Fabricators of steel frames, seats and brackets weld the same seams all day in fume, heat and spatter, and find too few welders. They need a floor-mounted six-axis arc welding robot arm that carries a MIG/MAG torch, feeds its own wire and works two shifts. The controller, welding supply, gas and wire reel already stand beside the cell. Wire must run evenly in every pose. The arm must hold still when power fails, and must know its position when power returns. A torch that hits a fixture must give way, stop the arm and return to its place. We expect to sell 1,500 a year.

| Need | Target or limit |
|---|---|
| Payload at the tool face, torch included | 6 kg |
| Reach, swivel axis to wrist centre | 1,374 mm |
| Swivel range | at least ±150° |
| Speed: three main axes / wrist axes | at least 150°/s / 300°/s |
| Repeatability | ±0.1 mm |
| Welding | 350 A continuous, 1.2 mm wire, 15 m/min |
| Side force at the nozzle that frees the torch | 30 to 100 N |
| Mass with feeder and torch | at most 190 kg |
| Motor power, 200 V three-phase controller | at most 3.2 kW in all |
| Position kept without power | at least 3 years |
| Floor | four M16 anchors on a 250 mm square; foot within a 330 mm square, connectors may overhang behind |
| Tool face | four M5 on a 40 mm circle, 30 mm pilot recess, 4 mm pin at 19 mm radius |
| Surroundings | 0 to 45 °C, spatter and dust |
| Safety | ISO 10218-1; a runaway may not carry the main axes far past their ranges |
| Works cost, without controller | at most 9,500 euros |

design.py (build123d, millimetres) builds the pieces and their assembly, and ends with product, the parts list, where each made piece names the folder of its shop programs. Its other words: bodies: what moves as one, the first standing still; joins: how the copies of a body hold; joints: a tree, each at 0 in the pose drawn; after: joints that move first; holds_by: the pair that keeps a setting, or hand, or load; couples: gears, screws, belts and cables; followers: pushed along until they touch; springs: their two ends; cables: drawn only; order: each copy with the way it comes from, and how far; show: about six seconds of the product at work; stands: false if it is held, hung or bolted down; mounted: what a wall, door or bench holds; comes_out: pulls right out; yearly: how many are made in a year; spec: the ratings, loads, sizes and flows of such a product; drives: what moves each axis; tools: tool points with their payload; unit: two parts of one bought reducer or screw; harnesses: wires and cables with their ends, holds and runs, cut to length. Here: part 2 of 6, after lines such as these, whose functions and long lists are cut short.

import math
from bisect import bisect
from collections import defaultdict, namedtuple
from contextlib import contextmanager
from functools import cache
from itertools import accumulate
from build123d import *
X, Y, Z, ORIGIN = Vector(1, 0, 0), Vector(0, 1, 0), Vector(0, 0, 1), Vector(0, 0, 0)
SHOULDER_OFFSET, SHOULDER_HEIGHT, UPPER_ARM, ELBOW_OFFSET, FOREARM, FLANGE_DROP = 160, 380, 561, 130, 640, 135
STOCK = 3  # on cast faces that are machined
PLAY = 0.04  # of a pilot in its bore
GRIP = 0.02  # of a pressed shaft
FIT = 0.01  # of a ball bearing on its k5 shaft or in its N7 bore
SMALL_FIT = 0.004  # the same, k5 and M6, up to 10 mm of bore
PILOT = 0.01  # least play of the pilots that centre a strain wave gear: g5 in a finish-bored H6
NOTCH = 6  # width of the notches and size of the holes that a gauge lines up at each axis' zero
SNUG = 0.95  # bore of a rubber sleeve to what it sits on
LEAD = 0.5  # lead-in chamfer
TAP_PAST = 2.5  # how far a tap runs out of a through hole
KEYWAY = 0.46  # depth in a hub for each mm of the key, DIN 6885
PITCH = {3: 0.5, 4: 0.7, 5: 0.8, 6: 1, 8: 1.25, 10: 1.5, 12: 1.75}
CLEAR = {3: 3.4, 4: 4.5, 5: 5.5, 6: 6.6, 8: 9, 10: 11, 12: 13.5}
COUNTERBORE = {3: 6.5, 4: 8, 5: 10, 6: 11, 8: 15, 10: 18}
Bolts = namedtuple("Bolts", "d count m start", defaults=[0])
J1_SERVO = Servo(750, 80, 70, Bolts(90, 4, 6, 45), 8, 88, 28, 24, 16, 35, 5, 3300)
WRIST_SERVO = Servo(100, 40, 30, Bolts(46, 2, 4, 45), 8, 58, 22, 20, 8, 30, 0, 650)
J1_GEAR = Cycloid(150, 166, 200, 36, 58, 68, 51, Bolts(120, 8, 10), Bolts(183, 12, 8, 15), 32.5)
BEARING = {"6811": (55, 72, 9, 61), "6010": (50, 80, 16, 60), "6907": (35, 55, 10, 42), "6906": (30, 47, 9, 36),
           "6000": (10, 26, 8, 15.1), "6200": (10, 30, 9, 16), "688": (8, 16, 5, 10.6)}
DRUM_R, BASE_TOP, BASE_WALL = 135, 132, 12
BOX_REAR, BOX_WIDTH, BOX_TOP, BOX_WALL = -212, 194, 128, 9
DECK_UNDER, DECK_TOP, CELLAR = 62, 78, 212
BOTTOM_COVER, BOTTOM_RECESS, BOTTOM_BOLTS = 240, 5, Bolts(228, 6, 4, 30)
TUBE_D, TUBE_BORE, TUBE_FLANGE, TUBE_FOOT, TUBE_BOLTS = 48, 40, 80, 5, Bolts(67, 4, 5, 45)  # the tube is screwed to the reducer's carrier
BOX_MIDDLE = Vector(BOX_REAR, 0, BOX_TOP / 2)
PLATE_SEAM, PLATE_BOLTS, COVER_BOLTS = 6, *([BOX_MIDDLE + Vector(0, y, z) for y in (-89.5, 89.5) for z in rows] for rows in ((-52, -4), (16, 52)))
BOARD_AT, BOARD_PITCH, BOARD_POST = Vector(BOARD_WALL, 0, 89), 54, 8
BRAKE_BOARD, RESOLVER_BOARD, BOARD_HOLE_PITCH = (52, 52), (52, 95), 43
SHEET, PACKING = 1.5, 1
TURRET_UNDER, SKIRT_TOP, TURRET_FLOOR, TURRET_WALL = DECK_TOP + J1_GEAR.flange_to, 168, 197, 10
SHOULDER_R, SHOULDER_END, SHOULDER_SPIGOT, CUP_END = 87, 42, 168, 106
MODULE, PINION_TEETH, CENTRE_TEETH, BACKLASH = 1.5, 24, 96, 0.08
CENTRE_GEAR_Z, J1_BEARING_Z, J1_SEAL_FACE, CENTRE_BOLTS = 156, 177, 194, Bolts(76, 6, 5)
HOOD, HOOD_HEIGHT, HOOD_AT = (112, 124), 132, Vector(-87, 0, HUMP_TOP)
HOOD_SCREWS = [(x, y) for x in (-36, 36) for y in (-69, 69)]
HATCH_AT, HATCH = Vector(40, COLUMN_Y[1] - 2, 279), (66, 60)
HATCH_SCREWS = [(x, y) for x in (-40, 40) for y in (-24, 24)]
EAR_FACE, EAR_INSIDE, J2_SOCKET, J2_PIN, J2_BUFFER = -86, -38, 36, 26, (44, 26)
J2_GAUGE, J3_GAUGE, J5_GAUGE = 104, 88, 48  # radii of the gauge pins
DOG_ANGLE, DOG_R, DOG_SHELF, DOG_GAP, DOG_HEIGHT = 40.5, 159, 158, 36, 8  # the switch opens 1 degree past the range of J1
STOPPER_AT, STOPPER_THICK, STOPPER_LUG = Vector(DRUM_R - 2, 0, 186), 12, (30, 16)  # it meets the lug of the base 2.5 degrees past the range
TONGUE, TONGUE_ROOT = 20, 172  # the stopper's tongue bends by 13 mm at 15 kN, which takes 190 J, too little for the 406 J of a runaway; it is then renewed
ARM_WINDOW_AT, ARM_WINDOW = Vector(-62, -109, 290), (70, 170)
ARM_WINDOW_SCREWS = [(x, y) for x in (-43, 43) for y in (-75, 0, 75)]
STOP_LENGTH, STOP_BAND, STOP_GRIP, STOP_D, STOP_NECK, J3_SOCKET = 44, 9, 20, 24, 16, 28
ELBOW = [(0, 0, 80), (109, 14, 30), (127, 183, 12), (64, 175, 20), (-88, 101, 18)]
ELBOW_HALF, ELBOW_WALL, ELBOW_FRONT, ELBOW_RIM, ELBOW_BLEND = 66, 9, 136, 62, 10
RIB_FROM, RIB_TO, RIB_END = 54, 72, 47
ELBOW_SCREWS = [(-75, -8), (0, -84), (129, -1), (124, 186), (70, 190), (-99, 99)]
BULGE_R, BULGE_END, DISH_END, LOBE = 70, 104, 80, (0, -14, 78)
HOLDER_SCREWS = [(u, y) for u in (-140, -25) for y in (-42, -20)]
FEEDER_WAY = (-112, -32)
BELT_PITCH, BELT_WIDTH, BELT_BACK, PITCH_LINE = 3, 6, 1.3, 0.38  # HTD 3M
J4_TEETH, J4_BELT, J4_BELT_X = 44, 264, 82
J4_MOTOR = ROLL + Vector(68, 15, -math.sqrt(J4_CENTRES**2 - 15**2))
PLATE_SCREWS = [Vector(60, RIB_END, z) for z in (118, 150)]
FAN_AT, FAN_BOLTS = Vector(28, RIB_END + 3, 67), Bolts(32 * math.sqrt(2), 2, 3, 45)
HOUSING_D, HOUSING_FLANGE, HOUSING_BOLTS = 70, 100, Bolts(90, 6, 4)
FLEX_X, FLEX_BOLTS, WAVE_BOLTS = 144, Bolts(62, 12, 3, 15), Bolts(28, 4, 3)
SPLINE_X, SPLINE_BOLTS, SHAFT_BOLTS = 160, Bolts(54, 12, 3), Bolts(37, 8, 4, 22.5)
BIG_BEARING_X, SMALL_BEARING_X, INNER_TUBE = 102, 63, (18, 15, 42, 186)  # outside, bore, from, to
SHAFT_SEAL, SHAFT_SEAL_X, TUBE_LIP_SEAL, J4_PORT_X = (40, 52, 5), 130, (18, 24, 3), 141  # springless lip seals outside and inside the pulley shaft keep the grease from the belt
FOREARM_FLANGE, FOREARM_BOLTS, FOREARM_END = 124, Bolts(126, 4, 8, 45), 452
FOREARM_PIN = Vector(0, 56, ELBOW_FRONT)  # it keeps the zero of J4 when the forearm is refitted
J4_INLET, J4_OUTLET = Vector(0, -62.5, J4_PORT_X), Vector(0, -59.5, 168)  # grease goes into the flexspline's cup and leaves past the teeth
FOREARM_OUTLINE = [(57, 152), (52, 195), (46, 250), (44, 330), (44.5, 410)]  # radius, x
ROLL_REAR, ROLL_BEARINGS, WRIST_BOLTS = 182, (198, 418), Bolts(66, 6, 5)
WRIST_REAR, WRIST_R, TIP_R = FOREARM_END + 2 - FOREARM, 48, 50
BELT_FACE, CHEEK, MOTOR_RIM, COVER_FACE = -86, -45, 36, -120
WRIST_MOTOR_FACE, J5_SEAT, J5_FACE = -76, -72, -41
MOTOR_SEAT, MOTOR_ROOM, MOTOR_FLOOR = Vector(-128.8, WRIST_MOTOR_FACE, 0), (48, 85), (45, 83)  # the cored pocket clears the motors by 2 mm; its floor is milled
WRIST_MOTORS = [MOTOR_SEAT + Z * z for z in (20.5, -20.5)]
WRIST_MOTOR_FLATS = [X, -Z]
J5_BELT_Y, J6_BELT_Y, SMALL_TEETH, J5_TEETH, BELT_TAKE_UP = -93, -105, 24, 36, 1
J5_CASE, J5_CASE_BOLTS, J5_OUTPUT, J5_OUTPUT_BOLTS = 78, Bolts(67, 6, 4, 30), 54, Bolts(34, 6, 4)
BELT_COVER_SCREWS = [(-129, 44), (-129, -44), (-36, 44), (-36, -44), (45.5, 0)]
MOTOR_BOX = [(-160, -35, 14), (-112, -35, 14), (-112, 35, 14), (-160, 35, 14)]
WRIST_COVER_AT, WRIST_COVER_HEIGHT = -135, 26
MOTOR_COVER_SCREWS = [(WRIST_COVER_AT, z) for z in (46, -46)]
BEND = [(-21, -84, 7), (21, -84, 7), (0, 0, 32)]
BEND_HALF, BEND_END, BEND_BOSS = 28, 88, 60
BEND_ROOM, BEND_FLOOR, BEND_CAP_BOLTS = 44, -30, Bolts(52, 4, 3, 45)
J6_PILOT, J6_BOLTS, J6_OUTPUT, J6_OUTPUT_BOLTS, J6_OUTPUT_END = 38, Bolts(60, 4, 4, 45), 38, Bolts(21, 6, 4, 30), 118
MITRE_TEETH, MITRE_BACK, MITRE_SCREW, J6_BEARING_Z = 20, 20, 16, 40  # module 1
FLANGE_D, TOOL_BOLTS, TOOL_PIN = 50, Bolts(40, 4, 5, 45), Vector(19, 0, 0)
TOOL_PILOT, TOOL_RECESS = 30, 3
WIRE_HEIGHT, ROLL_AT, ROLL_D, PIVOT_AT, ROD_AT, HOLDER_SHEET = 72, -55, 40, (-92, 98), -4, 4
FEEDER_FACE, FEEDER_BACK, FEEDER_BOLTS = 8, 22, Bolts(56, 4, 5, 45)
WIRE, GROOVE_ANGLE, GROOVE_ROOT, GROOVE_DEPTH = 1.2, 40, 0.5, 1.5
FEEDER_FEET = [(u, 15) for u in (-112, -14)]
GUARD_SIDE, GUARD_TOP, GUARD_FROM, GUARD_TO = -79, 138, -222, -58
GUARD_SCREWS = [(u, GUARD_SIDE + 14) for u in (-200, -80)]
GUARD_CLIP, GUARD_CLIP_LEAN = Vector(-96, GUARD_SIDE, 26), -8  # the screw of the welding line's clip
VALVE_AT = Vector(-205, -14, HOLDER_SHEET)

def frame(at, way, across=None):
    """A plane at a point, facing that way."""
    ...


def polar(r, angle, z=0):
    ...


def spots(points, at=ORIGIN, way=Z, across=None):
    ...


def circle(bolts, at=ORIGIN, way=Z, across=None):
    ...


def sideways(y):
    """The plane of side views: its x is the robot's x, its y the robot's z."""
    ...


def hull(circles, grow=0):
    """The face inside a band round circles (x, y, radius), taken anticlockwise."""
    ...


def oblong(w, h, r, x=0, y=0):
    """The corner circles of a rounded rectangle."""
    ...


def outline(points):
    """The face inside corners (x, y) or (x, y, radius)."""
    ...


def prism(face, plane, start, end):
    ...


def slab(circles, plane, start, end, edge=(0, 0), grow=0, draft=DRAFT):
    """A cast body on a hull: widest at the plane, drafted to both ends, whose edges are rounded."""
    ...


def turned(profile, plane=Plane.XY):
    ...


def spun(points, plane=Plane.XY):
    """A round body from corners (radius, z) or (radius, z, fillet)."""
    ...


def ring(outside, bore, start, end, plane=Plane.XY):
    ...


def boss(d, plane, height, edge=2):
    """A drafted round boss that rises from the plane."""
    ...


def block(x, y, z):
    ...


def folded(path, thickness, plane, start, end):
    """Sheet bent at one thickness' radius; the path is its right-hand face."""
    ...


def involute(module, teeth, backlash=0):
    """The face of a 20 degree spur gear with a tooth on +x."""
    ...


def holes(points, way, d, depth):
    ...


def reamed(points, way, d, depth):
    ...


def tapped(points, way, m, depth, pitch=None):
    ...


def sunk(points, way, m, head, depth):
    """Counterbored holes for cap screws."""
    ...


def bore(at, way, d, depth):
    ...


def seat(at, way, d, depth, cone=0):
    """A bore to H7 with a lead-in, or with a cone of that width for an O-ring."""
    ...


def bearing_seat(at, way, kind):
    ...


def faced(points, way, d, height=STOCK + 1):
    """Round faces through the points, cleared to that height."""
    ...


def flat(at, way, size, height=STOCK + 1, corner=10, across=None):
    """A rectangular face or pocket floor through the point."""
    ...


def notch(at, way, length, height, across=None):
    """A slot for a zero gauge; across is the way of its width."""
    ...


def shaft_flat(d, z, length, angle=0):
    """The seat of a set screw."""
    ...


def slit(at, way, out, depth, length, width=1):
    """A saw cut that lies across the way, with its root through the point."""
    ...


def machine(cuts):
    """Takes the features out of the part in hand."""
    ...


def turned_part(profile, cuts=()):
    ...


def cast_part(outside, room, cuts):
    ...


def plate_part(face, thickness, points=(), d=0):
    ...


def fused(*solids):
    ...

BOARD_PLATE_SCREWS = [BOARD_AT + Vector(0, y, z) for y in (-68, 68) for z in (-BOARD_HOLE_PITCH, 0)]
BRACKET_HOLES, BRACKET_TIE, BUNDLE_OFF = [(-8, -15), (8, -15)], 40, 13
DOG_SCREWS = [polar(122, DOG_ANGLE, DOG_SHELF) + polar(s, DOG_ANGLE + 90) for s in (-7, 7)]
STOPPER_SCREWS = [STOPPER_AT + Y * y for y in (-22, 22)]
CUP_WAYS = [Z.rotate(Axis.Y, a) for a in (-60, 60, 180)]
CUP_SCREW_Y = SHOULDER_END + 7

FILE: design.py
@cache
def elbow_cover_outside():
    rim = frame(Y * (ELBOW_RIM + 1 - STOCK), -Y)
    with BuildPart() as part:
        add(slab(ELBOW, rim, -5 - STOCK, 0, grow=2))
        add(boss(2 * LOBE[2] - 1, frame(Vector(0, rim.origin.Y, LOBE[1]), Y), 7 + STOCK, 3))
        add(slab([(x, z, r + 4) if r < 15 else (x, z, r) for x, z, r in elbow_dish()], rim, ELBOW_RIM - DISH_END - 2, -1, (6, 0)))
        add(boss(2 * BULGE_R - 6, frame(Y * ELBOW_RIM, Y), BULGE_END - ELBOW_RIM, 16))
    return part.part


def elbow_dish():
    return [(0, 0, 68), (102, 20, 22), (104, 160, 18), (62, 160, 18), (-70, 92, 16)]


@cache
def elbow_cover_room():
    rim = frame(Y * (ELBOW_RIM - STOCK), -Y)
    return fused(slab(elbow_dish(), rim, ELBOW_RIM - DISH_END + 1, 0, (3, 0), grow=-4),
                 boss(2 * BULGE_R - 14, frame(Y * (ELBOW_RIM - STOCK), Y), BULGE_END - ELBOW_RIM - 1, 12))


ELBOW_COVER_HEADS = ELBOW_RIM + 5.5
VENTS = [Vector(x, DISH_END - 5, z) for x, z in ((48, 97), (92, 30))]  # inlet and outlet of the fan
ELBOW_COVER_CUTS = [
    *faced([Vector(x, ELBOW_COVER_HEADS, z) for x, z in ELBOW_SCREWS], Y, 9, 4),
    *flat(Vector(16, ELBOW_RIM + 1, 58), -Y, (270, 300)),
    *holes([Vector(x, ELBOW_RIM + 1, z) for x, z in ELBOW_SCREWS], -Y, CLEAR[4], 8),
    *[c for at in VENTS for c in holes(spots([(x, y) for x in (-10, 0, 10) for y in (-10, 0, 10)], at, -Y), -Y, 7, 6)],
]


def make_elbow_cover():
    return cast_part(elbow_cover_outside(), elbow_cover_room(), ELBOW_COVER_CUTS)


def make_elbow_packing():
    with BuildPart() as part:
        with BuildSketch():
            add(hull(ELBOW, -1))
            add(hull(elbow_dish(), 1), mode=Mode.SUBTRACT)
            with Locations(*ELBOW_SCREWS):
                Circle(CLEAR[4] / 2, mode=Mode.SUBTRACT)
        extrude(amount=1)
    return part.part


# ---------------------------------------------------------------- forearm housing, along its own z from the J3 axis

FOREARM_HEADS = ELBOW_FRONT + 21


@cache
def forearm_housing_outside():
    start, end = ELBOW_FRONT - STOCK, FOREARM_END + STOCK
    with BuildPart() as part:
        with BuildSketch(Plane.XZ):
            with BuildLine():
                Spline(*FOREARM_OUTLINE)
                Polyline(FOREARM_OUTLINE[-1], (WRIST_R - 2.5, FOREARM_END - 20), (WRIST_R, FOREARM_END - 18), (WRIST_R, end - 1), (36, end + 0.5), (0, end + 0.5), (0, FOREARM_OUTLINE[0][1]), FOREARM_OUTLINE[0])
            make_face()
        revolve(axis=Axis.Z)
        plate = slab(oblong(FOREARM_FLANGE + 1, 28, 2, 0, start + 14), frame(ORIGIN, X), -FOREARM_FLANGE / 2 - 1, FOREARM_FLANGE / 2 + 1)
        add(plate & prism(hull(oblong(FOREARM_FLANGE, FOREARM_FLANGE + 4, 30)), Plane.XY, start - 1, start + 29))
        add(slab(oblong(10, 14, 2, WRIST_R - 1, FOREARM_END - 9), frame(ORIGIN, X), -7, 7, (1.5, 1.5)))  # lug on the collar
        for angle in (0, 90, 180, 270):  # ribs between the screws
            add(Solid.make_loft([Plane(polar(r, angle, x)) * Wire.make_circle(size) for r, x, size in ((43, start + 20, 18), (34, 262, 9))], ruled=True))
    return part.part


@cache
def forearm_housing_room():
    rear, front = ROLL_BEARINGS
    return turned([(0, ELBOW_FRONT - 4), (78, ELBOW_FRONT - 4), (78, rear - 4), (72, rear), (72, rear + 22), (76, rear + 30),
                   (76, front - 16), (72, front - 8), (72, FOREARM_END + 4), (0, FOREARM_END + 4)])


FOREARM_HOUSING_CUTS = [
    *faced([Z * ELBOW_FRONT], -Z, 160),
    *seat(Z * ELBOW_FRONT, -Z, HOUSING_FLANGE, 19),
    *bore(Z * (ELBOW_FRONT + 19), -Z, 84, ROLL_BEARINGS[0] - ELBOW_FRONT - 19),
    *bearing_seat(Z * ROLL_BEARINGS[0], -Z, "6010"),
    *holes(circle(FOREARM_BOLTS, Z * ELBOW_FRONT), -Z, CLEAR[8], 26),
    *[c for way in (X, -X) for y in (-51, 51) for c in flat(way * 37.5 + Vector(0, y, FOREARM_HEADS + 12), way, (36, 24), 26, 5)],  # seats of the screws
    *reamed([FOREARM_PIN], -Z, 4.02, 5),
    *tapped([J4_INLET], -Y, 6, -J4_INLET.Y - HOUSING_FLANGE / 2 + TAP_PAST),
    *tapped([J4_OUTLET], -Y, 6, 20),
    *notch(Vector(WRIST_R - 3, 0, FOREARM_END - 4), X, 16, 4),
    *faced([Z * FOREARM_END], Z, 2 * WRIST_R + 4),
    *bore(Z * FOREARM_END, Z, 83, FOREARM_END - ROLL_BEARINGS[1] - 16),
    *bearing_seat(Z * (ROLL_BEARINGS[1] + 16), Z, "6010"),
]


def make_forearm_housing():
    return cast_part(forearm_housing_outside(), forearm_housing_room(), FOREARM_HOUSING_CUTS)


# ---------------------------------------------------------------- wrist

CHEEK_OUTLINE = [(-139, -27, 22), (0, 0, TIP_R - 1.5), (-139, 27, 22)]
MOTOR_SCREWS = sorted((p for at, across in zip(WRIST_MOTORS, WRIST_MOTOR_FLATS) for p in circle(WRIST_SERVO.bolts, at, -Y, across)), key=lambda p: p.Z)
HEAD_POCKET, HEAD_GROUPS = COUNTERBORE[4] + 0.2, [MOTOR_SCREWS[:1], MOTOR_SCREWS[1:3], MOTOR_SCREWS[3:]]  # the two middle screws share a pocket


@cache
def wrist_housing_outside():
    with BuildPart() as part:
        add(slab(CHEEK_OUTLINE, sideways(CHEEK + STOCK), 0, CHEEK + 2 * STOCK - BELT_FACE))
        add(boss(2 * TIP_R, sideways(CHEEK + STOCK), CHEEK + 2 * STOCK - BELT_FACE, 0))
        add(slab(MOTOR_BOX, sideways(0), -MOTOR_RIM - STOCK, 62, (0, 12), grow=0.8))
        add(spun([(0, WRIST_REAR - 5.5), (WRIST_R - 0.5, WRIST_REAR - 1.5), (WRIST_R - 0.5, WRIST_REAR + 14, 5), (38, WRIST_REAR + 28), (0, WRIST_REAR + 28)], frame(ORIGIN, X)))
    return part.part


@cache
def wrist_housing_room():
    with BuildPart() as part:
        add(prism(hull(oblong(63, MOTOR_ROOM[1], 8, -134.5)), sideways(0), -MOTOR_RIM - 5, 40))
        add(prism(hull(oblong(*MOTOR_ROOM, 8, MOTOR_SEAT.X)), sideways(0), 30, -WRIST_MOTOR_FACE - STOCK))
        add(ring(J5_CASE - 2 * STOCK, 0, -CHEEK - 5, -J5_SEAT - STOCK, sideways(0)))
        add(prism(hull(oblong(46, 74, 10, -72)), sideways(0), -CHEEK + 6, -BELT_FACE + 7))  # pocket in the cheek
    return part.part


WRIST_HOUSING_CUTS = [
    *flat(Vector(-56, BELT_FACE, 0), -Y, (240, 126)),
    *[c for ps in HEAD_GROUPS for c in flat((ps[0] + ps[-1]) / 2 - Y * 5, -Y, (HEAD_POCKET + 2 * BELT_TAKE_UP, round(HEAD_POCKET + ps[-1].Z - ps[0].Z, 1)), 5, 4)],
    *[c for p in MOTOR_SCREWS for c in flat(p + Y, -Y, (CLEAR[4] + 2 * BELT_TAKE_UP, CLEAR[4]), 6, 2)],  # slots tension the belts
    *[c for at in WRIST_MOTORS  # each motor's pilot slides in a slot of its own width
      for c in flat(at + Y * (STOCK + 1), -Y, (WRIST_SERVO.pilot + 0.5 + 2 * BELT_TAKE_UP, WRIST_SERVO.pilot + PLAY), at.Y - BELT_FACE + STOCK + 1, 14)],
    *flat(MOTOR_SEAT, Y, MOTOR_FLOOR, STOCK),
    *faced([MOTOR_SEAT + Vector(x, 0, z) for x, z, _ in oblong(*MOTOR_FLOOR, 7)], Y, 14, STOCK),
    *sunk(circle(J5_CASE_BOLTS, Y * BELT_FACE, -Y), -Y, 4, 5, 18),
    *bore(Y * BELT_FACE, -Y, 26, 18),
    *tapped([Vector(x, BELT_FACE, z) for x, z in BELT_COVER_SCREWS], -Y, 3, 7),
    *flat(Vector(-12, CHEEK, 0), Y, (160, 126)),
    *seat(Y * CHEEK, Y, J5_CASE, CHEEK - J5_SEAT),
    *flat(Vector(-127.5, MOTOR_RIM, 0), Y, (96, 124), 12),
    *tapped([Vector(x, MOTOR_RIM, z) for x, z in MOTOR_COVER_SCREWS], Y, 3, 7),
    *notch(Vector(WRIST_REAR + 2, WRIST_R - 3, 0), Y, 18, 4, Z),
    *notch(Vector(0, CHEEK - 14, -J5_GAUGE - NOTCH / 2), Y, 2 * NOTCH, 14),
    *faced([X * WRIST_REAR], -X, 2 * WRIST_R + 4, 8),
    *seat(X * WRIST_REAR, -X, 40, 4),
    *bore(X * (WRIST_REAR + 4), -X, 34, 18),
    *tapped(circle(WRIST_BOLTS, X * WRIST_REAR, -X), -X, 5, 11),
]


def make_wrist_housing():
    return cast_part(wrist_housing_outside(), wrist_housing_room(), WRIST_HOUSING_CUTS)


@cache
def bend_body_outside():
    with BuildPart() as part:
        add(slab(BEND, sideways(0), -BEND_HALF, BEND_HALF, (4, 4)))
        add(boss(BEND_BOSS + 1, sideways(-15), -15 - J5_FACE + 5, 1))
        add(boss(BEND_BOSS + 1, frame(Y * 15, Y), BEND_HALF - 13 + STOCK, 1))
        add(slab(oblong(18, 19, 3, 32, -80), sideways(0), -9, 9, (1.5, 1.5)))  # lug with the J6 zero notch
    return part.part


@cache
def bend_body_room():
    return fused(ring(BEND_ROOM - 2 * STOCK, 0, BEND_FLOOR + STOCK, BEND_HALF + 7, frame(ORIGIN, Y)),
                 turned([(0, -BEND_END - 5), (34, -BEND_END - 5), (34, -43), (20, -43), (20, -12), (0, -12)]))


BEND_CAP = Y * (BEND_HALF + 2)
BEND_BODY_CUTS = [
    *faced([Y * (J5_FACE - 2)], -Y, 72),
    *seat(Y * (J5_FACE - 2), -Y, J5_OUTPUT, 2),
    *faced([BEND_CAP], Y, 72),
    *bore(BEND_CAP, Y, BEND_ROOM, BEND_CAP.Y - BEND_FLOOR),
    *bearing_seat(Y * BEND_FLOOR, Y, "688"),
    *holes([Y * (BEND_FLOOR - 5)], Y, 14, 7),
    *holes(circle(J5_OUTPUT_BOLTS, Y * J5_FACE, Y), -Y, CLEAR[4], 12),
    *tapped(circle(BEND_CAP_BOLTS, BEND_CAP, Y), Y, 3, 8),
    *flat(Vector(4, 0, -BEND_END), -Z, (96, 90)),
    *seat(Z * -BEND_END, -Z, J6_PILOT, 6),
    *faced([Z * -J6_BEARING_Z], -Z, 33, 4),
    *bearing_seat(Z * -J6_BEARING_Z, -Z, "6000"),
    *bore(Z * (8 - J6_BEARING_Z), -Z, 23, 16),
    *tapped(circle(J6_BOLTS, Z * -BEND_END), -Z, 4, 10),
    *reamed([Vector(0, -BEND_HALF, -J5_GAUGE)], -Y, NOTCH, 5),
    *notch(Vector(42, 0, -69), -Z, 8, BEND_END - 69, Y),
    *holes([Vector(35, -9, -80)], -Y, 5, 3),
]


def make_bend_body():
    return cast_part(bend_body_outside(), bend_body_room(), BEND_BODY_CUTS)


# ---------------------------------------------------------------- covers: each lies on z = 0

COVER_WALL, COVER_EDGE = 2.5, 0.5  # the rims are rounded or bevelled, so that they cut nobody


def moulded_cover(flange, dome, screws, m):
    with BuildPart() as part:
        add(flange)
        add(dome(0))
        add(dome(COVER_WALL), mode=Mode.SUBTRACT)
        with Locations(*screws):
            Hole(CLEAR[m] / 2, COVER_WALL + 0.1)
    return part.part


def belt_cover_dome(wall):  # it clears the motors' pulleys by more than 2 mm with the belts taken up
    high = BELT_FACE - COVER_FACE - wall
    return fused(slab([(-130, -17, 22), (-20, -13, 26), (-20, 13, 26), (-130, 17, 22)], Plane.XY, 0, high, (0, 9 - wall), grow=-wall),
                 spun([(0, 0), (42 - wall, 0), (41.2 - wall, high + 1, 7 - wall), (0, high + 1)]))


def make_belt_cover():
    levels = [(0, -1), (COVER_WALL - COVER_EDGE, -1.04), (COVER_WALL, -1.04 - COVER_EDGE)]
    rim = Solid.make_loft([Plane.XY.offset(h) * hull(CHEEK_OUTLINE, grow).outer_wire() for h, grow in levels], ruled=True)
    flange = fused(rim, turned([(0, 0), (2 * TIP_R - 0.1, 0), (2 * TIP_R - 0.2, COVER_WALL, COVER_EDGE + 0.2), (0, COVER_WALL)]))
    return moulded_cover(flange, belt_cover_dome, BELT_COVER_SCREWS, 3)


def wrist_cover_dome(wall):
    return slab(oblong(68, 84, 12, WRIST_COVER_AT), Plane.XY, 0, WRIST_COVER_HEIGHT - wall, (0, 8 - wall), grow=-wall)


def make_wrist_cover():
    return moulded_cover(slab(MOTOR_BOX, Plane.XY, 0, COVER_WALL, (0, COVER_EDGE)), wrist_cover_dome, MOTOR_COVER_SCREWS, 3)


def j1_motor_cover_dome(wall):
    return slab(oblong(*HOOD, 14), Plane.XY, 0, HOOD_HEIGHT - wall, (0, 6 - wall), grow=-wall)


def make_j1_motor_cover():
    return moulded_cover(slab(oblong(HOOD[0] + 2, HOOD[1] + 28, 10), Plane.XY, 0, COVER_WALL, (0, COVER_EDGE)), j1_motor_cover_dome, HOOD_SCREWS, 4)


CUP_BORE, CUP_CORNER, CUP_LENGTH = SHOULDER_SPIGOT + 0.6, 10, CUP_END - SHOULDER_END
CUP_CUTS = [c for way in CUP_WAYS for c in holes([Z * (CUP_SCREW_Y - SHOULDER_END) + Vector(way.X, -way.Z) * (CUP_BORE / 2 + SHEET + 1)], Vector(way.X, -way.Z), CLEAR[4], 4)]


def make_j2_motor_cover():
    r, top = CUP_BORE / 2, CUP_LENGTH
    with BuildPart() as part:
        add(spun([(r, 0), (r + SHEET, 0), (r + SHEET, top, CUP_CORNER + SHEET), (0, top), (0, top - SHEET), (r, top - SHEET, CUP_CORNER)]))
        machine(CUP_CUTS)
    return part.part


def key_slot(d, key, start, end):
    return block((0, d / 2 + KEYWAY * key), (-key / 2, key / 2), (start, end))


def clip_groove(z):  # DIN 6799, 8 in a 10 mm shaft
    return [(8, z), (8, z + 1.1), (10 - PLAY, z + 1.1)]


def set_screw_hole(z, d, bore_d, m, angle=0):
    return tapped([polar(d / 2, angle, z)], polar(1, angle), m, (d - bore_d) / 2 + TAP_PAST)


V_RING = {18: (3, 4.5), 45: (5, 7)}  # type A: height, fitted width
TUBE_LENGTH, TUBE_SEAL, TUBE_COLLAR = TURRET_FLOOR + 8 - DECK_TOP, 45, J1_GEAR.bore - PLAY
TUBE_SHOULDER, TUBE_GROOVE = J1_SEAL_FACE - V_RING[TUBE_SEAL][1] - DECK_TOP, (7, 9.8)  # the shoulder backs the V-ring at its fitted width
J1_TUBE = [(TUBE_BORE, -TUBE_FOOT, 3), (TUBE_FLANGE, -TUBE_FOOT, LEAD), (TUBE_FLANGE, 0), (TUBE_COLLAR, 0), (TUBE_COLLAR, TUBE_GROOVE[0]), *((TUBE_D - 0.2, z) for z in TUBE_GROOVE),
           (TUBE_COLLAR, TUBE_GROOVE[1]), (TUBE_COLLAR, 16, LEAD), (TUBE_D + 1, 16), (TUBE_D + 1, TUBE_SHOULDER), (TUBE_SEAL, TUBE_SHOULDER),
           (TUBE_SEAL, TUBE_LENGTH - 5), (TUBE_SEAL - 3, TUBE_LENGTH), (TUBE_BORE, TUBE_LENGTH)]
J1_TUBE_CUTS = holes(circle(TUBE_BOLTS, Z * -TUBE_FOOT), -Z, CLEAR[5], TUBE_FOOT + 1)
GUIDE_WALL, GUIDE_MOUTH, GUIDE_TAPER = 2, 6, 1.4  # the taper is its draft
GUIDE_R, GUIDE_TOP = TUBE_BORE / 2 - 0.1, GUIDE_WALL + TUBE_FOOT + TUBE_LENGTH + 4


def make_j1_inner_tube():
    return turned_part(J1_TUBE, J1_TUBE_CUTS)


def make_harness_guide():  # it lines the J1 tube, and has round lips at both ends
    rim, top = TUBE_FLANGE / 2 - 0.5, GUIDE_R - GUIDE_TAPER
    with BuildPart() as part:
        add(spun([(GUIDE_R - GUIDE_WALL, 0, GUIDE_MOUTH), (rim, 0), (rim, GUIDE_WALL), (GUIDE_R, GUIDE_WALL, GUIDE_MOUTH - GUIDE_WALL),
                  (top, GUIDE_TOP, 0.5), (top - GUIDE_WALL, GUIDE_TOP, 1.2)]))
        with Locations(*circle(TUBE_BOLTS)):
            Hole(CLEAR[5] / 2, GUIDE_WALL + 0.1)
    return part.part


def geared(profile, module, teeth, start, end, cuts=(), slot=None):
    with BuildPart() as part:
        add(turned(profile))
        add(ring(module * (teeth + 6), 0, start, end) - prism(involute(module, teeth, BACKLASH), Plane.XY, start - 1, end + 1), mode=Mode.SUBTRACT)
        if slot:
            add(slot, mode=Mode.SUBTRACT)
        machine(cuts)
    return part.part


GEAR_FACE, CENTRE_TIP, PINION_TIP = 14, MODULE * (CENTRE_TEETH + 2), MODULE * (PINION_TEETH + 2)
CENTRE_PILOT, CENTRE_SEAT = 60 - PLAY, BEARING["6811"][0] + FIT
CENTRE_GEAR = [(50, -3, LEAD), (CENTRE_PILOT, -3, LEAD), (CENTRE_PILOT, 0), (CENTRE_TIP, 0), (CENTRE_TIP, GEAR_FACE), (60, GEAR_FACE, 1), (60, 21),
               (CENTRE_SEAT, 21), (CENTRE_SEAT, 29.5, LEAD), (50, 29.5, LEAD)]
CENTRE_GEAR_CUTS = sunk(circle(CENTRE_BOLTS, Z * GEAR_FACE), Z, 5, 6, GEAR_FACE + 1)
PINION = [(J1_SERVO.shaft_d, 0, LEAD), (PINION_TIP, 0), (PINION_TIP, GEAR_FACE + 2), (31, GEAR_FACE + 2), (31, 32, 1), (J1_SERVO.shaft_d, 32, LEAD)]
PINION_CUTS = set_screw_hole(25, 31, J1_SERVO.shaft_d, 5, 90)


def make_centre_gear():
    return geared(CENTRE_GEAR, MODULE, CENTRE_TEETH, 0, GEAR_FACE, CENTRE_GEAR_CUTS)


def make_j1_pinion():
    return geared(PINION, MODULE, PINION_TEETH, 0, GEAR_FACE + 2, PINION_CUTS, key_slot(J1_SERVO.shaft_d, J1_SERVO.key, -1, 33))


# The pins of the stops are of mild steel and hollow at the socket's mouth, so that they bend before the castings give, and are then renewed.
# Both are still too weak for a runaway, which brings 248 J to J2 and 74 J to J3.
# J2, laid out for 152 J: the rubber takes 75 J up to 30 kN, the pin the rest at 540 N m and 8 degrees; 220 MPa of bearing in the iron.
# J3, laid out for 29 J: the rubber takes 22 J up to 12 kN, the neck the rest at 140 N m and 3 degrees; 115 MPa of bearing in the aluminium
STOP_COLLAR = [(CLEAR[6], 0), (STOP_D - PLAY, 0, LEAD), (STOP_D - PLAY, J3_SOCKET, LEAD), (STOP_NECK + 2, J3_SOCKET), (STOP_NECK, J3_SOCKET + 1), (STOP_NECK, STOP_LENGTH, LEAD),
               (COUNTERBORE[6], STOP_LENGTH), (COUNTERBORE[6], STOP_GRIP), (CLEAR[6], STOP_GRIP)]
J2_PIN_LENGTH = J2_SOCKET + 1 + J2_BUFFER[1]
J2_STOP_PIN = [(CLEAR[6], 0), (J2_PIN - PLAY, 0, LEAD), (J2_PIN - PLAY, J2_PIN_LENGTH, LEAD), (19, J2_PIN_LENGTH), (19, STOP_GRIP), (CLEAR[6], STOP_GRIP)]
J2_RUBBER = [(J2_PIN * SNUG, 0), (J2_BUFFER[0], 0), (J2_BUFFER[0] - 0.5, J2_BUFFER[1]), (J2_PIN * SNUG, J2_BUFFER[1])]
STOP_RUBBER = [(STOP_NECK * SNUG, 0), (30, 0), (29.5, STOP_BAND), (STOP_NECK * SNUG, STOP_BAND)]
DOG = [(4 - PITCH[4], 0), (18, 0, LEAD), (18, DOG_HEIGHT - 3.5), (6, DOG_HEIGHT), (4 - PITCH[4], DOG_HEIGHT)]  # a ramp of 30 degrees
DOG_CUTS = tapped([ORIGIN], -Z, 4, DOG_HEIGHT)


def make_stop_collar():
    return turned_part(STOP_COLLAR)


def make_rubber_stop():
    return turned_part(STOP_RUBBER)


def make_j2_stop_pin():
    return turned_part(J2_STOP_PIN)


def make_j2_buffer():
    return turned_part(J2_RUBBER)


def make_dog():
    return turned_part(DOG, DOG_CUTS)


# The J4 pieces lie along their own z from the J3 axis.
J4_HOUSING = [(55 - FIT, BIG_BEARING_X - 4, LEAD), (HOUSING_D - PLAY, BIG_BEARING_X - 4, 1), (HOUSING_D - PLAY, ELBOW_FRONT), (HOUSING_FLANGE - PILOT, ELBOW_FRONT),
              (HOUSING_FLANGE - PILOT, FLEX_X + 4, 1), (80, FLEX_X + 4, LEAD), (80, FLEX_X), (SHAFT_SEAL[1], FLEX_X, 1), (SHAFT_SEAL[1], SHAFT_SEAL_X), (48, SHAFT_SEAL_X),
              (48, BIG_BEARING_X + 12), (50, BIG_BEARING_X + 12), (50, BIG_BEARING_X + 10), (55 - FIT, BIG_BEARING_X + 10)]
J4_HOUSING_CUTS = [*holes(circle(HOUSING_BOLTS, Z * (FLEX_X + 4)), Z, CLEAR[4], 13), *tapped(circle(FLEX_BOLTS, Z * FLEX_X), Z, 3, 8),
                   *holes([Vector(0, -HOUSING_FLANGE / 2, J4_PORT_X - 0.5)], -Y, 4, 25)]
WAVE_X = SPLINE_X + 1
SHAFT_REAR = SMALL_BEARING_X - 3.5
TUBE_SEAL_X = SHAFT_REAR + 0.5
PULLEY_SHAFT = [(20, TUBE_SEAL_X + TUBE_LIP_SEAL[2]), (TUBE_LIP_SEAL[1], TUBE_SEAL_X + TUBE_LIP_SEAL[2]), (TUBE_LIP_SEAL[1], SHAFT_REAR, LEAD), (30 + FIT, SHAFT_REAR, LEAD),
                (30 + FIT, SMALL_BEARING_X - 1.6), (28.6, SMALL_BEARING_X - 1.6),
                (28.6, SMALL_BEARING_X), (30 + FIT, SMALL_BEARING_X), (30 + FIT, RIB_TO), (32 - PLAY, RIB_TO, 0.3), (32 - PLAY, BIG_BEARING_X - 1),
                (35 + FIT, BIG_BEARING_X - 1, LEAD), (35 + FIT, BIG_BEARING_X + 10), (38.5, BIG_BEARING_X + 10), (38.5, BIG_BEARING_X + 13),
                (SHAFT_SEAL[0], BIG_BEARING_X + 17), (SHAFT_SEAL[0], FLEX_X - 4), (36, FLEX_X - 2), (36, WAVE_X),
                (23 - PILOT, WAVE_X), (23 - PILOT, WAVE_X + 3, 0.3), (20, WAVE_X + 3)]
PULLEY_SHAFT_CUTS = [*tapped(circle(WAVE_BOLTS, Z * WAVE_X), Z, 3, 7), *(c for angle in (0, 90) for c in shaft_flat(32 - PLAY, J4_BELT_X + 9, 6, angle))]
J4_COLLAR = [(35.2, 0), (40, 0, 0.3), (40, 7, 0.3), (35.2, 7)]
J4_TUBE = [(INNER_TUBE[1], INNER_TUBE[2], LEAD), (INNER_TUBE[0] + 2 * GRIP, INNER_TUBE[2], LEAD), (INNER_TUBE[0] + 2 * GRIP, SMALL_BEARING_X - 4),
           (INNER_TUBE[0] - PLAY, SMALL_BEARING_X - 3), (INNER_TUBE[0] - PLAY, INNER_TUBE[3] - 3), (INNER_TUBE[0] - 1.4, INNER_TUBE[3]), (INNER_TUBE[1], INNER_TUBE[3], LEAD)]
OUTPUT_FLANGE = [(21, SPLINE_X + 13), (46, SPLINE_X + 13), (46, SPLINE_X + 10), (60, SPLINE_X + 10), (60, SPLINE_X + 7, 0.3), (66, SPLINE_X + 7, LEAD), (66, ROLL_REAR, LEAD),
                 (28 - PILOT, ROLL_REAR), (28 - PILOT, ROLL_REAR + 3, LEAD), (21, ROLL_REAR + 3)]
OUTPUT_FLANGE_CUTS = [*sunk(circle(SHAFT_BOLTS, Z * (SPLINE_X + 13)), -Z, 4, 4.5, 10), *tapped(circle(SPLINE_BOLTS, Z * (SPLINE_X + 10)), -Z, 3, 7)]
ROLL_END = FOREARM + WRIST_REAR
ROLL_SHAFT = [(28, ROLL_REAR, LEAD), (47, ROLL_REAR, LEAD), (47, ROLL_REAR + 2), (50, ROLL_REAR + 2, 1), (50, ROLL_BEARINGS[0]), (50 + FIT, ROLL_BEARINGS[0] + 1), (50 + FIT, ROLL_BEARINGS[0] + 18), (46, ROLL_BEARINGS[0] + 24),
              (46, ROLL_BEARINGS[1] - 8), (50 + FIT, ROLL_BEARINGS[1] - 2), (50 + FIT, ROLL_BEARINGS[1] + 16), (56, ROLL_BEARINGS[1] + 16), (56, ROLL_END - 10),
              (79, ROLL_END - 10, LEAD), (79, ROLL_END, LEAD), (40 - PLAY, ROLL_END), (40 - PLAY, ROLL_END + 3, LEAD), (25, ROLL_END + 3, 3), (25, ROLL_REAR + 6), (28, ROLL_REAR + 6)]
ROLL_THREAD = (50, 1.5, ROLL_REAR + 2, ROLL_BEARINGS[0] - 1)  # M50 x 1.5 for a KM10 locknut
ROLL_SHAFT_CUTS = [*tapped(circle(SHAFT_BOLTS, Z * ROLL_REAR), -Z, 4, 10), *holes(circle(WRIST_BOLTS, Z * ROLL_END), Z, CLEAR[5], 11),
                   *flat(Vector(22.25, 0, ROLL_REAR + 8), X, (6.2, 24), 3, 3)]  # keyway for the lock washer


def make_j4_reducer_housing():
    return turned_part(J4_HOUSING, J4_HOUSING_CUTS)


def make_pulley_shaft():
    return turned_part(PULLEY_SHAFT, PULLEY_SHAFT_CUTS)


def make_j4_collar():
    return turned_part(J4_COLLAR)


def make_j4_inner_tube():
    return turned_part(J4_TUBE)


def make_output_flange():
    return turned_part(OUTPUT_FLANGE, OUTPUT_FLANGE_CUTS)


def make_roll_shaft():
    return turned_part(ROLL_SHAFT, ROLL_SHAFT_CUTS)


def pulley_d(teeth):
    return teeth * BELT_PITCH / math.pi - 2 * PITCH_LINE


def pulley_module(teeth):
    return pulley_d(teeth) / (teeth + 2)


PULLEY_FACE = 9
J4_PULLEY = [(32, 0, 0.3), (pulley_d(J4_TEETH), 0), (pulley_d(J4_TEETH), PULLEY_FACE + 1), (44, PULLEY_FACE + 1), (44, 18), (32, 18, 0.3)]
J4_PULLEY_CUTS = [c for angle in (0, 90) for c in set_screw_hole(14, 44, 32, 4, angle)]
J5_PULLEY = [(20, 0, 0.3), (pulley_d(J5_TEETH), 0), (pulley_d(J5_TEETH), PULLEY_FACE + 1), (20, PULLEY_FACE + 1, 0.3)]
J5_PULLEY_CUTS = [c for angle in (0, 90) for c in set_screw_hole(5, pulley_d(J5_TEETH), 20, 3, angle)]
J6_PULLEY = [(8, -2, 0.3), (10.4, -2), (10.4, 0), (pulley_d(SMALL_TEETH), 0), (pulley_d(SMALL_TEETH), PULLEY_FACE + 1), (8, PULLEY_FACE + 1, 0.3)]
J6_PULLEY_CUTS = [c for angle in (0, 90) for c in set_screw_hole(5, pulley_d(SMALL_TEETH), 8, 3, angle)]


def make_j4_pulley():
    return geared(J4_PULLEY, pulley_module(J4_TEETH), J4_TEETH, 0, PULLEY_FACE + 1, J4_PULLEY_CUTS)


def make_j5_pulley():
    return geared(J5_PULLEY, pulley_module(J5_TEETH), J5_TEETH, 0, PULLEY_FACE + 1, J5_PULLEY_CUTS)


def make_j6_pulley():
    return geared(J6_PULLEY, pulley_module(SMALL_TEETH), SMALL_TEETH, 0, PULLEY_FACE + 1, J6_PULLEY_CUTS)


# The wrist shafts lie along their own z from the wrist centre.
NEAR_SEAT, FAR_SEAT = -BEND_FLOOR, -J5_BELT_Y  # of the cross shaft's two bearings; it is relieved between them
CROSS_SHAFT = [(0, 9), (8 - GRIP, 9, LEAD), (8 - GRIP, MITRE_BACK), (10, MITRE_BACK), (10, NEAR_SEAT), (8 + SMALL_FIT, NEAR_SEAT), (8 + SMALL_FIT, NEAR_SEAT + 5), (7.7, NEAR_SEAT + 6),
               (7.7, FAR_SEAT - 1), (8, FAR_SEAT), (8, FAR_SEAT + 5), (8 - GRIP, FAR_SEAT + 6), (8 - GRIP, 5 - J6_BELT_Y, LEAD), (0, 5 - J6_BELT_Y)]
CROSS_SHAFT_CUTS = [*shaft_flat(8 - GRIP, MITRE_SCREW, 6), *(c for angle in (0, 90) for c in shaft_flat(8 - GRIP, -J6_BELT_Y, 6, angle))]
J6_SHAFT = [(0, 9), (8 - GRIP, 9, LEAD), (8 - GRIP, MITRE_BACK), (14, MITRE_BACK), (14, J6_BEARING_Z - 8), (10 + SMALL_FIT, J6_BEARING_Z - 8), (10 + SMALL_FIT, J6_BEARING_Z),
            *clip_groove(J6_BEARING_Z), (10 - PLAY, J6_BEARING_Z + 4, LEAD), (8 - GRIP, J6_BEARING_Z + 4), (8 - GRIP, BEND_END + 10, LEAD), (0, BEND_END + 10)]
J6_SPACER = [(22, J6_BEARING_Z, 0.3), (25.6, J6_BEARING_Z, 0.3), (25.6, BEND_END - 5.5), (J6_PILOT - 0.2, BEND_END - 5.5, 0.3), (J6_PILOT - 0.2, BEND_END - 3.1, 0.3),
             (22, BEND_END - 3.1, 0.3)]  # it takes the thrust of the mitre gears from the bearing to the reducer's case
J6_SHAFT_CUTS = flat(Vector(3, 0, BEND_END + 6), X, (30, 24), 2, 4) + shaft_flat(8 - GRIP, MITRE_SCREW, 6)
FLANGE_THICK = FLANGE_DROP - J6_OUTPUT_END
TOOL_FLOOR = FLANGE_THICK - TOOL_RECESS
TOOL_FLANGE = [(0, 0), (J6_OUTPUT, 0), (J6_OUTPUT, -4, LEAD), (FLANGE_D, -4, LEAD), (FLANGE_D, FLANGE_THICK, LEAD), (TOOL_PILOT, FLANGE_THICK, LEAD), (TOOL_PILOT, TOOL_FLOOR), (0, TOOL_FLOOR)]
TOOL_FLANGE_CUTS = [*sunk(circle(J6_OUTPUT_BOLTS, Z * TOOL_FLOOR), Z, 4, 5, TOOL_FLOOR + 1), *tapped(circle(TOOL_BOLTS, Z * FLANGE_THICK), Z, 5, 10),
                    *reamed([TOOL_PIN + Z * FLANGE_THICK], Z, 4, 7), *notch(Vector(FLANGE_D / 2 + 2, 0, FLANGE_THICK - 10), Z, 8, 10, Y)]


def make_cross_shaft():
    return turned_part(CROSS_SHAFT, CROSS_SHAFT_CUTS)


def make_j6_shaft():
    return turned_part(J6_SHAFT, J6_SHAFT_CUTS)


def make_j6_spacer():
    return turned_part(J6_SPACER)


def make_tool_flange():
    return turned_part(TOOL_FLANGE, TOOL_FLANGE_CUTS)


# ---------------------------------------------------------------- sheet and plate

def rounded_plate(w, h, r, thickness, points, d):
    return plate_part(hull(oblong(w, h, r)), thickness, points, d)


def disc(d):
    return Face(Wire.make_circle(d / 2))


def make_bottom_cover():
    return plate_part(disc(BOTTOM_COVER), SHEET, circle(BOTTOM_BOLTS), CLEAR[4])


MOTOR_SOCKET, CONTROL_SOCKET, BATTERY_AT = (Vector(38, -24), 40, Bolts(58, 4, 4, 45)), (Vector(-44, -24), 26, Bolts(42, 4, 4, 45)), Vector(0, 33)
BATTERY_SCREWS, GAS_INLET_AT = [BATTERY_AT + X * x for x in (-56, 56)], Vector(-7, -34)
CONNECTOR_PLATE = frame(BOX_MIDDLE - X * PACKING, -X, -Y)


def box_lid(low, high):
    return hull(oblong(BOX_WIDTH, high - low, 2, 0, (low + high) / 2))


def lid_holes(bolts):
    return [(-p.Y, p.Z - BOX_MIDDLE.Z) for p in bolts]


def make_base_packing():  # its cross bar closes the seam between plate and cover
    half = BOX_TOP / 2 - BOX_WALL
    with BuildPart() as part:
        with BuildSketch():
            add(box_lid(1 - BOX_TOP / 2, BOX_TOP / 2 - 1))
            for low, high in ((-half, PLATE_SEAM - 4), (PLATE_SEAM + 5, half)):
                add(hull(oblong(BOX_WIDTH - 2 * BOX_WALL - 8, high - low, 5, 0, (low + high) / 2)), mode=Mode.SUBTRACT)
            with Locations(*lid_holes(PLATE_BOLTS + COVER_BOLTS)):
                Circle(CLEAR[4] / 2, mode=Mode.SUBTRACT)
        extrude(amount=PACKING)
    return part.part


def make_base_cover():  # it carries the cells
    return plate_part(box_lid(PLATE_SEAM + 0.5, BOX_TOP / 2 - 1), 2, [*lid_holes(COVER_BOLTS), *BATTERY_SCREWS], CLEAR[4])


def make_connector_plate():
    with BuildPart() as part:
        with BuildSketch():
            add(box_lid(1 - BOX_TOP / 2, PLATE_SEAM))
            with Locations(*lid_holes(PLATE_BOLTS), *[p for at, _, bolts in (MOTOR_SOCKET, CONTROL_SOCKET) for p in circle(bolts, at)]):
                Circle(CLEAR[4] / 2, mode=Mode.SUBTRACT)
            for at, d, _ in (MOTOR_SOCKET, CONTROL_SOCKET):
                with Locations(at):
                    Circle(d / 2 + 0.5, mode=Mode.SUBTRACT)
            with Locations(GAS_INLET_AT):
                Circle(6.25, mode=Mode.SUBTRACT)
        extrude(amount=2)
    return part.part


def board_holes(size):
    rows = size[1] // BOARD_HOLE_PITCH
    return [(i * BOARD_HOLE_PITCH / 2, (k - rows / 2) * BOARD_HOLE_PITCH) for i in (-1, 1) for k in range(rows + 1)]


BOARD_PLATE = frame(BOARD_AT, -X, -Y)
BOARD_PLACES = [(Vector(k * BOARD_PITCH, (BRAKE_BOARD[1] - size[1]) / 2), size) for k, size in ((-1, RESOLVER_BOARD), (0, BRAKE_BOARD), (1, RESOLVER_BOARD))]
BOARD_POSTS = [at + Vector(hole) for at, size in BOARD_PLACES for hole in board_holes(size)]


def make_board_plate():  # it stands astride the cable tunnel
    half = [(27, -29, 5), (27, -70, 3), (81, -70, 9), (81, 27, 9)]
    with BuildPart() as part:
        with BuildSketch():
            add(outline(half + [(-x, y, r) for x, y, r in half[::-1]]))
            with Locations(*map(BOARD_PLATE.to_local_coords, BOARD_PLATE_SCREWS)):
                Circle(CLEAR[4] / 2, mode=Mode.SUBTRACT)
            with Locations(*BOARD_POSTS):
                Circle(2.1, mode=Mode.SUBTRACT)
        extrude(amount=2)
    return part.part


def make_resolver_board():
    return rounded_plate(*RESOLVER_BOARD, 1, 1.6, board_holes(RESOLVER_BOARD), 3.2)


def make_brake_board():
    return rounded_plate(*BRAKE_BOARD, 1, 1.6, board_holes(BRAKE_BOARD), 3.2)


def make_harness_bracket():
    with BuildPart() as part:
        add(folded([(-22, 0), (2, 0), (2, BRACKET_TIE + 12)], 2, frame(ORIGIN, X), -15, 15))
        add([block((-5, 5), (-1, 3), (z - 2, z + 2)) for z in (BRACKET_TIE - 6, BRACKET_TIE + 6)], mode=Mode.SUBTRACT)  # slots for the tie
        machine(holes(spots(BRACKET_HOLES, Z * 3), Z, CLEAR[4], 4))
    return part.part


def make_turret_cover():
    return rounded_plate(HATCH[0] + 30, HATCH[1] + 10, 10, SHEET, HATCH_SCREWS, CLEAR[4])


def make_arm_cover():
    return rounded_plate(ARM_WINDOW[0] + 30, ARM_WINDOW[1] + 22, 12, SHEET, ARM_WINDOW_SCREWS, CLEAR[4])


def make_bend_cap():
    return plate_part(disc(BEND_BOSS), SHEET, circle(BEND_CAP_BOLTS), CLEAR[3])


DOG_PLACES = [(DOG_R, y) for y in (-DOG_GAP / 2, DOG_GAP / 2)]


def make_dog_base():
    with BuildPart() as part:
        with BuildSketch():
            add(hull([(121, -9, 6), *((x, 1.2 * y, 7) for x, y in DOG_PLACES), (121, 9, 6)]))
            with Locations(*[p.rotate(Axis.Z, -DOG_ANGLE) - Z * DOG_SHELF for p in DOG_SCREWS]):
                Circle(CLEAR[5] / 2, mode=Mode.SUBTRACT)
            with Locations(*DOG_PLACES):
                SlotCenterToCenter(6, CLEAR[4], rotation=90, mode=Mode.SUBTRACT)  # each dog is set by a degree either way
        extrude(amount=4)
    return part.part


STOPPER_CUTS = holes([Vector(p.Y, 0, STOPPER_THICK) for p in STOPPER_SCREWS], Z, CLEAR[10], STOPPER_THICK + 1)


def make_j1_stopper():
    root = TONGUE_ROOT - STOPPER_AT.Z
    half = [(TONGUE / 2, BASE_TOP + 2.5 - STOPPER_AT.Z, 1.5), (TONGUE / 2, root, 5), (35, root, 4), (35, 13, 4)]
    return cast_part(prism(outline(half + [(-x, y, r) for x, y, r in half[::-1]]), Plane.XY, 0, STOPPER_THICK), None, STOPPER_CUTS)


MOTOR_PLATE_CUTS = tapped(circle(FAN_BOLTS, FAN_AT, Y), Y, 3, 4)


def make_j4_motor_plate():
    face, side, low = J4_MOTOR.X + 3, RIB_END + 3, J4_MOTOR.Z - 22
    with BuildPart() as part:
        add(folded([(face, -8), (face, side), (FAN_AT.X - 22, side)], 3, Plane.XY, low, low + 46))
        add(prism(outline([(FAN_AT.X - 22, low + 45), (64, low + 45), (64, 102, 3), (69, 107, 3), (69, 158, 4), (48, 158, 4), (FAN_AT.X - 22, low + 52, 4)]), sideways(RIB_END), -3, 0))
        add([prism(hull([(0, -2, 2.75), (0, 2, 2.75)]), sideways(0).shift_origin((p.X, 0, p.Z)), -side - 1, 0) for p in PLATE_SCREWS], mode=Mode.SUBTRACT)  # slots tension the belt
        machine([*bore(J4_MOTOR + X * 4, X, WRIST_SERVO.pilot + 0.4, 5), *holes(circle(WRIST_SERVO.bolts, J4_MOTOR + X * 4, X), X, CLEAR[4], 5), *bore(FAN_AT + Y, Y, 34, 5)])
        machine(MOTOR_PLATE_CUTS)
    return part.part


HOLDER_REAR, HOLDER_FRONT = -262, 12
VALVE_SCREWS = [VALVE_AT + X * x for x in (-9, 9)]
FEEDER_HOLDER_CUTS = tapped(spots(GUARD_SCREWS, Z * HOLDER_SHEET), Z, 4, 6)


def make_feeder_holder():
    with BuildPart() as part:
        add(folded([(HOLDER_REAR, WIRE_HEIGHT + 16), (HOLDER_REAR, 0), (HOLDER_REAR + 30, 0)], HOLDER_SHEET, sideways(0), -16, 16))
        add(prism(outline([(HOLDER_REAR + 14, GUARD_SIDE - 2, 6), (-20, GUARD_SIDE - 2, 6), (-20, -56, 5), (HOLDER_FRONT, -56, 6), (HOLDER_FRONT, 32, 6), (HOLDER_REAR + 14, 32, 6)]), Plane.XY, 0, HOLDER_SHEET))
        top = Z * HOLDER_SHEET
        machine([*holes(spots(HOLDER_SCREWS + FEEDER_FEET, top), Z, CLEAR[6], 5), *holes(spots([FEEDER_WAY], top), Z, 20, 5), *holes(VALVE_SCREWS, Z, CLEAR[4], 5),
                 *holes([Vector(HOLDER_REAR, 0, WIRE_HEIGHT)], -X, 12.5, 5), *FEEDER_HOLDER_CUTS])
    return part.part


def make_feeder_guard():
    foot, side = HOLDER_SHEET, sideways(GUARD_SIDE)
    with BuildPart() as part:
        add(folded([(10, GUARD_TOP), (GUARD_SIDE, GUARD_TOP), (GUARD_SIDE, foot), (GUARD_SIDE + 24, foot)], SHEET, frame(ORIGIN, X), GUARD_FROM, GUARD_TO))
        add(folded([(GUARD_TO + 6, GUARD_TOP - 28), (GUARD_TO + 6, GUARD_TOP), (GUARD_TO - 10, GUARD_TOP)], SHEET, sideways(0), 26, -GUARD_SIDE - 6))  # the lip leaves the pressure arm room to open
        for k in range(4):  # two rows of windows
            middle = GUARD_FROM + 30 + 36 * k
            add(prism(hull(oblong(25, 26, 3, middle - 4, GUARD_TOP - 26)), side, -3, 1), mode=Mode.SUBTRACT)
            add(prism(hull(oblong(25, 48 if k else 26, 3, middle - 4, GUARD_TOP - (74 if k else 63))), side, -3, 1), mode=Mode.SUBTRACT)
        machine(holes(spots(GUARD_SCREWS, Z * (foot + 2)), Z, CLEAR[4], 3) + holes(spots(GUARD_SCREWS, Z * GUARD_TOP), Z, 8, 2) + holes([GUARD_CLIP], -Y, CLEAR[5], 2))
    return part.part


# ---------------------------------------------------------------- wire feeder

def beside(u, w, y):
    return Vector(u, y, w)


GROOVE_SLOPE = math.radians(GROOVE_ANGLE / 2)
GROOVE_HALF = GROOVE_ROOT / 2 + GROOVE_DEPTH * math.tan(GROOVE_SLOPE)
ROLL_RIM = WIRE_HEIGHT + round(GROOVE_HALF / math.tan(GROOVE_SLOPE) - WIRE / 2 / math.sin(GROOVE_SLOPE), 2)  # the wire lies on both flanks, in line with its guides
ROLL_AXIS = beside(ROLL_AT, ROLL_RIM - ROLL_D / 2, FEEDER_FACE)
ROLLER_AT = (ROLL_AT, ROLL_RIM + BEARING["6200"][1] / 2)
FEEDER_PLATE = [(-128, HOLDER_SHEET), (8, HOLDER_SHEET), (8, 88, 5), (-72, 112, 10), (-104, 112, 10), (-128, 88, 8)]
OUTLET_SCREWS, INLET_SCREWS = [(-14, 61), (1, 61)], [(-93, 63), (-93, 81)]
SENSOR_AT = (-114, 28)
PLATE_FRONT = Z * (FEEDER_BACK - FEEDER_FACE)
ROLL_HOLE = PLATE_FRONT + Vector(ROLL_AXIS.X, ROLL_AXIS.Z)
FEED_MOTOR_HEADS = 7.5  # sunk deep, away from the live wire
FEEDER_PLATE_CUTS = [*holes(spots(OUTLET_SCREWS, PLATE_FRONT), Z, CLEAR[5], 15), *tapped(spots(INLET_SCREWS, PLATE_FRONT), Z, 5, 10), *reamed(spots([PIVOT_AT], PLATE_FRONT), Z, 10, 15),
                     *bore(ROLL_HOLE, Z, 24, 15), *tapped(spots([SENSOR_AT], PLATE_FRONT), Z, 8, 17), *sunk(circle(FEEDER_BOLTS, ROLL_HOLE), Z, 5, FEED_MOTOR_HEADS, 15),
                     *tapped([Vector(u, HOLDER_SHEET, FEEDER_BACK - y) for u, y in FEEDER_FEET], -Y, 6, 15)]


def make_feeder_plate():  # it insulates the wire from the arm
    with BuildPart() as part:
        with BuildSketch():
            add(outline(FEEDER_PLATE))
        extrude(amount=FEEDER_BACK - FEEDER_FACE)
        machine(FEEDER_PLATE_CUTS)
    return part.part


def bar_part(x, y, z, cuts):
    with BuildPart() as part:
        add(block(x, y, z))
        machine(cuts)
    return part.part


OUTLET_BLOCK, INLET_BLOCK = ((-22, 8), (FEEDER_FACE - 32, FEEDER_FACE), (43, 88)), ((-101, -85), (FEEDER_FACE - 16, FEEDER_FACE), (57, 87))
ROD_Y, WELD_SCREW, PLUG_SCREW = -15, beside(-7, 57, OUTLET_BLOCK[1][0]), beside(-16, OUTLET_BLOCK[2][1] - 3, -11)  # the lug's palm, 28 mm across, lies wholly under the slit
ROD_PIVOT, ROD_D, ROD_SEAT, ROD_SWING = beside(ROD_AT, 82, ROD_Y), 8, 103, 55  # the rod is swung out to open the pressure arm, and keeps its setting
ROD_PIN = beside(ROD_AT, ROD_PIVOT.Z, OUTLET_BLOCK[1][0])
OUTLET_HOLES = [*reamed([beside(8, WIRE_HEIGHT, 0)], X, 12, 31), *tapped([beside(u, w, FEEDER_FACE) for u, w in OUTLET_SCREWS], Y, 5, 9), *tapped([WELD_SCREW], -Y, 8, 13),
                *reamed([ROD_PIN], -Y, 4, 18)]
OUTLET_SLOTS = [*flat(ROD_PIVOT - Z * 7, Z, (14, ROD_D + 0.2), 13, 4), *flat(ROD_PIVOT + X * 10, Z, (20, ROD_D + 0.2), 6, 4),
                *flat(PLUG_SCREW - X * 4, Z, (18, 10), 3, 4), *holes([PLUG_SCREW], Z, CLEAR[5], 13), *tapped([PLUG_SCREW - Z * 13], Z, 5, 14),
                *slit(beside(-7, WIRE_HEIGHT, 0), Z, -Y, 24, 32)]  # the slit block clamps the torch plug all round
OUTLET_CUTS = OUTLET_HOLES + OUTLET_SLOTS
INLET_CUTS = [*reamed([beside(INLET_BLOCK[0][0], WIRE_HEIGHT, 0)], -X, 8, 17), *holes([beside(u, w, FEEDER_FACE) for u, w in INLET_SCREWS], Y, CLEAR[5], 17)]


def make_outlet_block():
    return bar_part(*OUTLET_BLOCK, OUTLET_CUTS)


def make_inlet_block():
    return bar_part(*INLET_BLOCK, INLET_CUTS)


NIP_GAP = 12  # from the guides on both sides to the rolls' nip
INLET_GUIDE = [(2.5, -104, 1.5), (10, -104, LEAD), (10, INLET_BLOCK[0][0]), (8 + 2 * GRIP, INLET_BLOCK[0][0]), (8 + 2 * GRIP, -76), (4.5, ROLL_AT - NIP_GAP), (2.5, ROLL_AT - NIP_GAP)]
ROLL_BORE, ROLL_HALF, HUB_END, ROLL_BOLTS = 20, 5, 14, Bolts(29, 3, 3, 60)

DRIVE_ROLL = [(ROLL_BORE, -ROLL_HALF, 0.3), (ROLL_D, -ROLL_HALF, LEAD), (ROLL_D, -GROOVE_HALF), (ROLL_D - 2 * GROOVE_DEPTH, -GROOVE_ROOT / 2), (ROLL_D - 2 * GROOVE_DEPTH, GROOVE_ROOT / 2),
              (ROLL_D, GROOVE_HALF), (ROLL_D, ROLL_HALF, LEAD), (ROLL_BORE, ROLL_HALF, 0.3)]
DRIVE_ROLL_CUTS = tapped(circle(ROLL_BOLTS, Z * ROLL_HALF), Z, 3, 6.5)
ROLL_HUB = [(10, -11, 0.3), (ROLL_BORE - PLAY, -11, LEAD), (ROLL_BORE - PLAY, ROLL_HALF), (36, ROLL_HALF), (36, HUB_END, LEAD), (10, HUB_END, 0.3)]  # it insulates the live roll from the motor
HUB_SCREW = set_screw_hole((ROLL_HALF + HUB_END) / 2, 36, 10, 4)
ROLL_HUB_CUTS = HUB_SCREW + holes(circle(ROLL_BOLTS, Z * HUB_END), Z, CLEAR[3], HUB_END - ROLL_HALF + 1)
ARM_SIDE, ARM_THICK, ARM_SWING = -9, 12, 39.8
PRESSURE_ARM = [(PIVOT_AT[0] - 9, PIVOT_AT[1] - 9, 8), (ROLL_AT + 10, 77, 8), (-28, 93, 8), (ROD_AT + 10, 93, 1), (ROD_AT + 10, ROD_SEAT - 4, 1), (ROD_AT + 5.5, ROD_SEAT + 0.5, 1),
                (PIVOT_AT[0] - 9, PIVOT_AT[1] + 11, 8)]  # the thimble climbs the fork's ramp, and sinks past centre behind it
PRESSURE_ARM_CUTS = [*(c for at, d in ((PIVOT_AT, 10), (ROLLER_AT, 8)) for c in reamed(spots([at], Z * ARM_THICK), Z, d, ARM_THICK + 1)),
                     *flat(Vector(ROD_AT, ROD_SEAT, ARM_SIDE - ROD_Y), Y, (30, 26), 2.5, 5),
                     *flat(Vector(ROD_AT + 6, 92, ARM_SIDE - ROD_Y), Y, (ROD_D + 12.2, ROD_D + 0.4), ROD_SEAT - 92, 4)]
THIMBLE_THICK, THIMBLE_DROP, ROD_LENGTH = 2, 0.8, 58  # when the rod is swung out, the thimble drops on its shoulder
ROD_SHOULDER, ROD_THREAD = ROD_SEAT - ROD_PIVOT.Z - THIMBLE_DROP, (6, PITCH[6], 36, ROD_LENGTH)
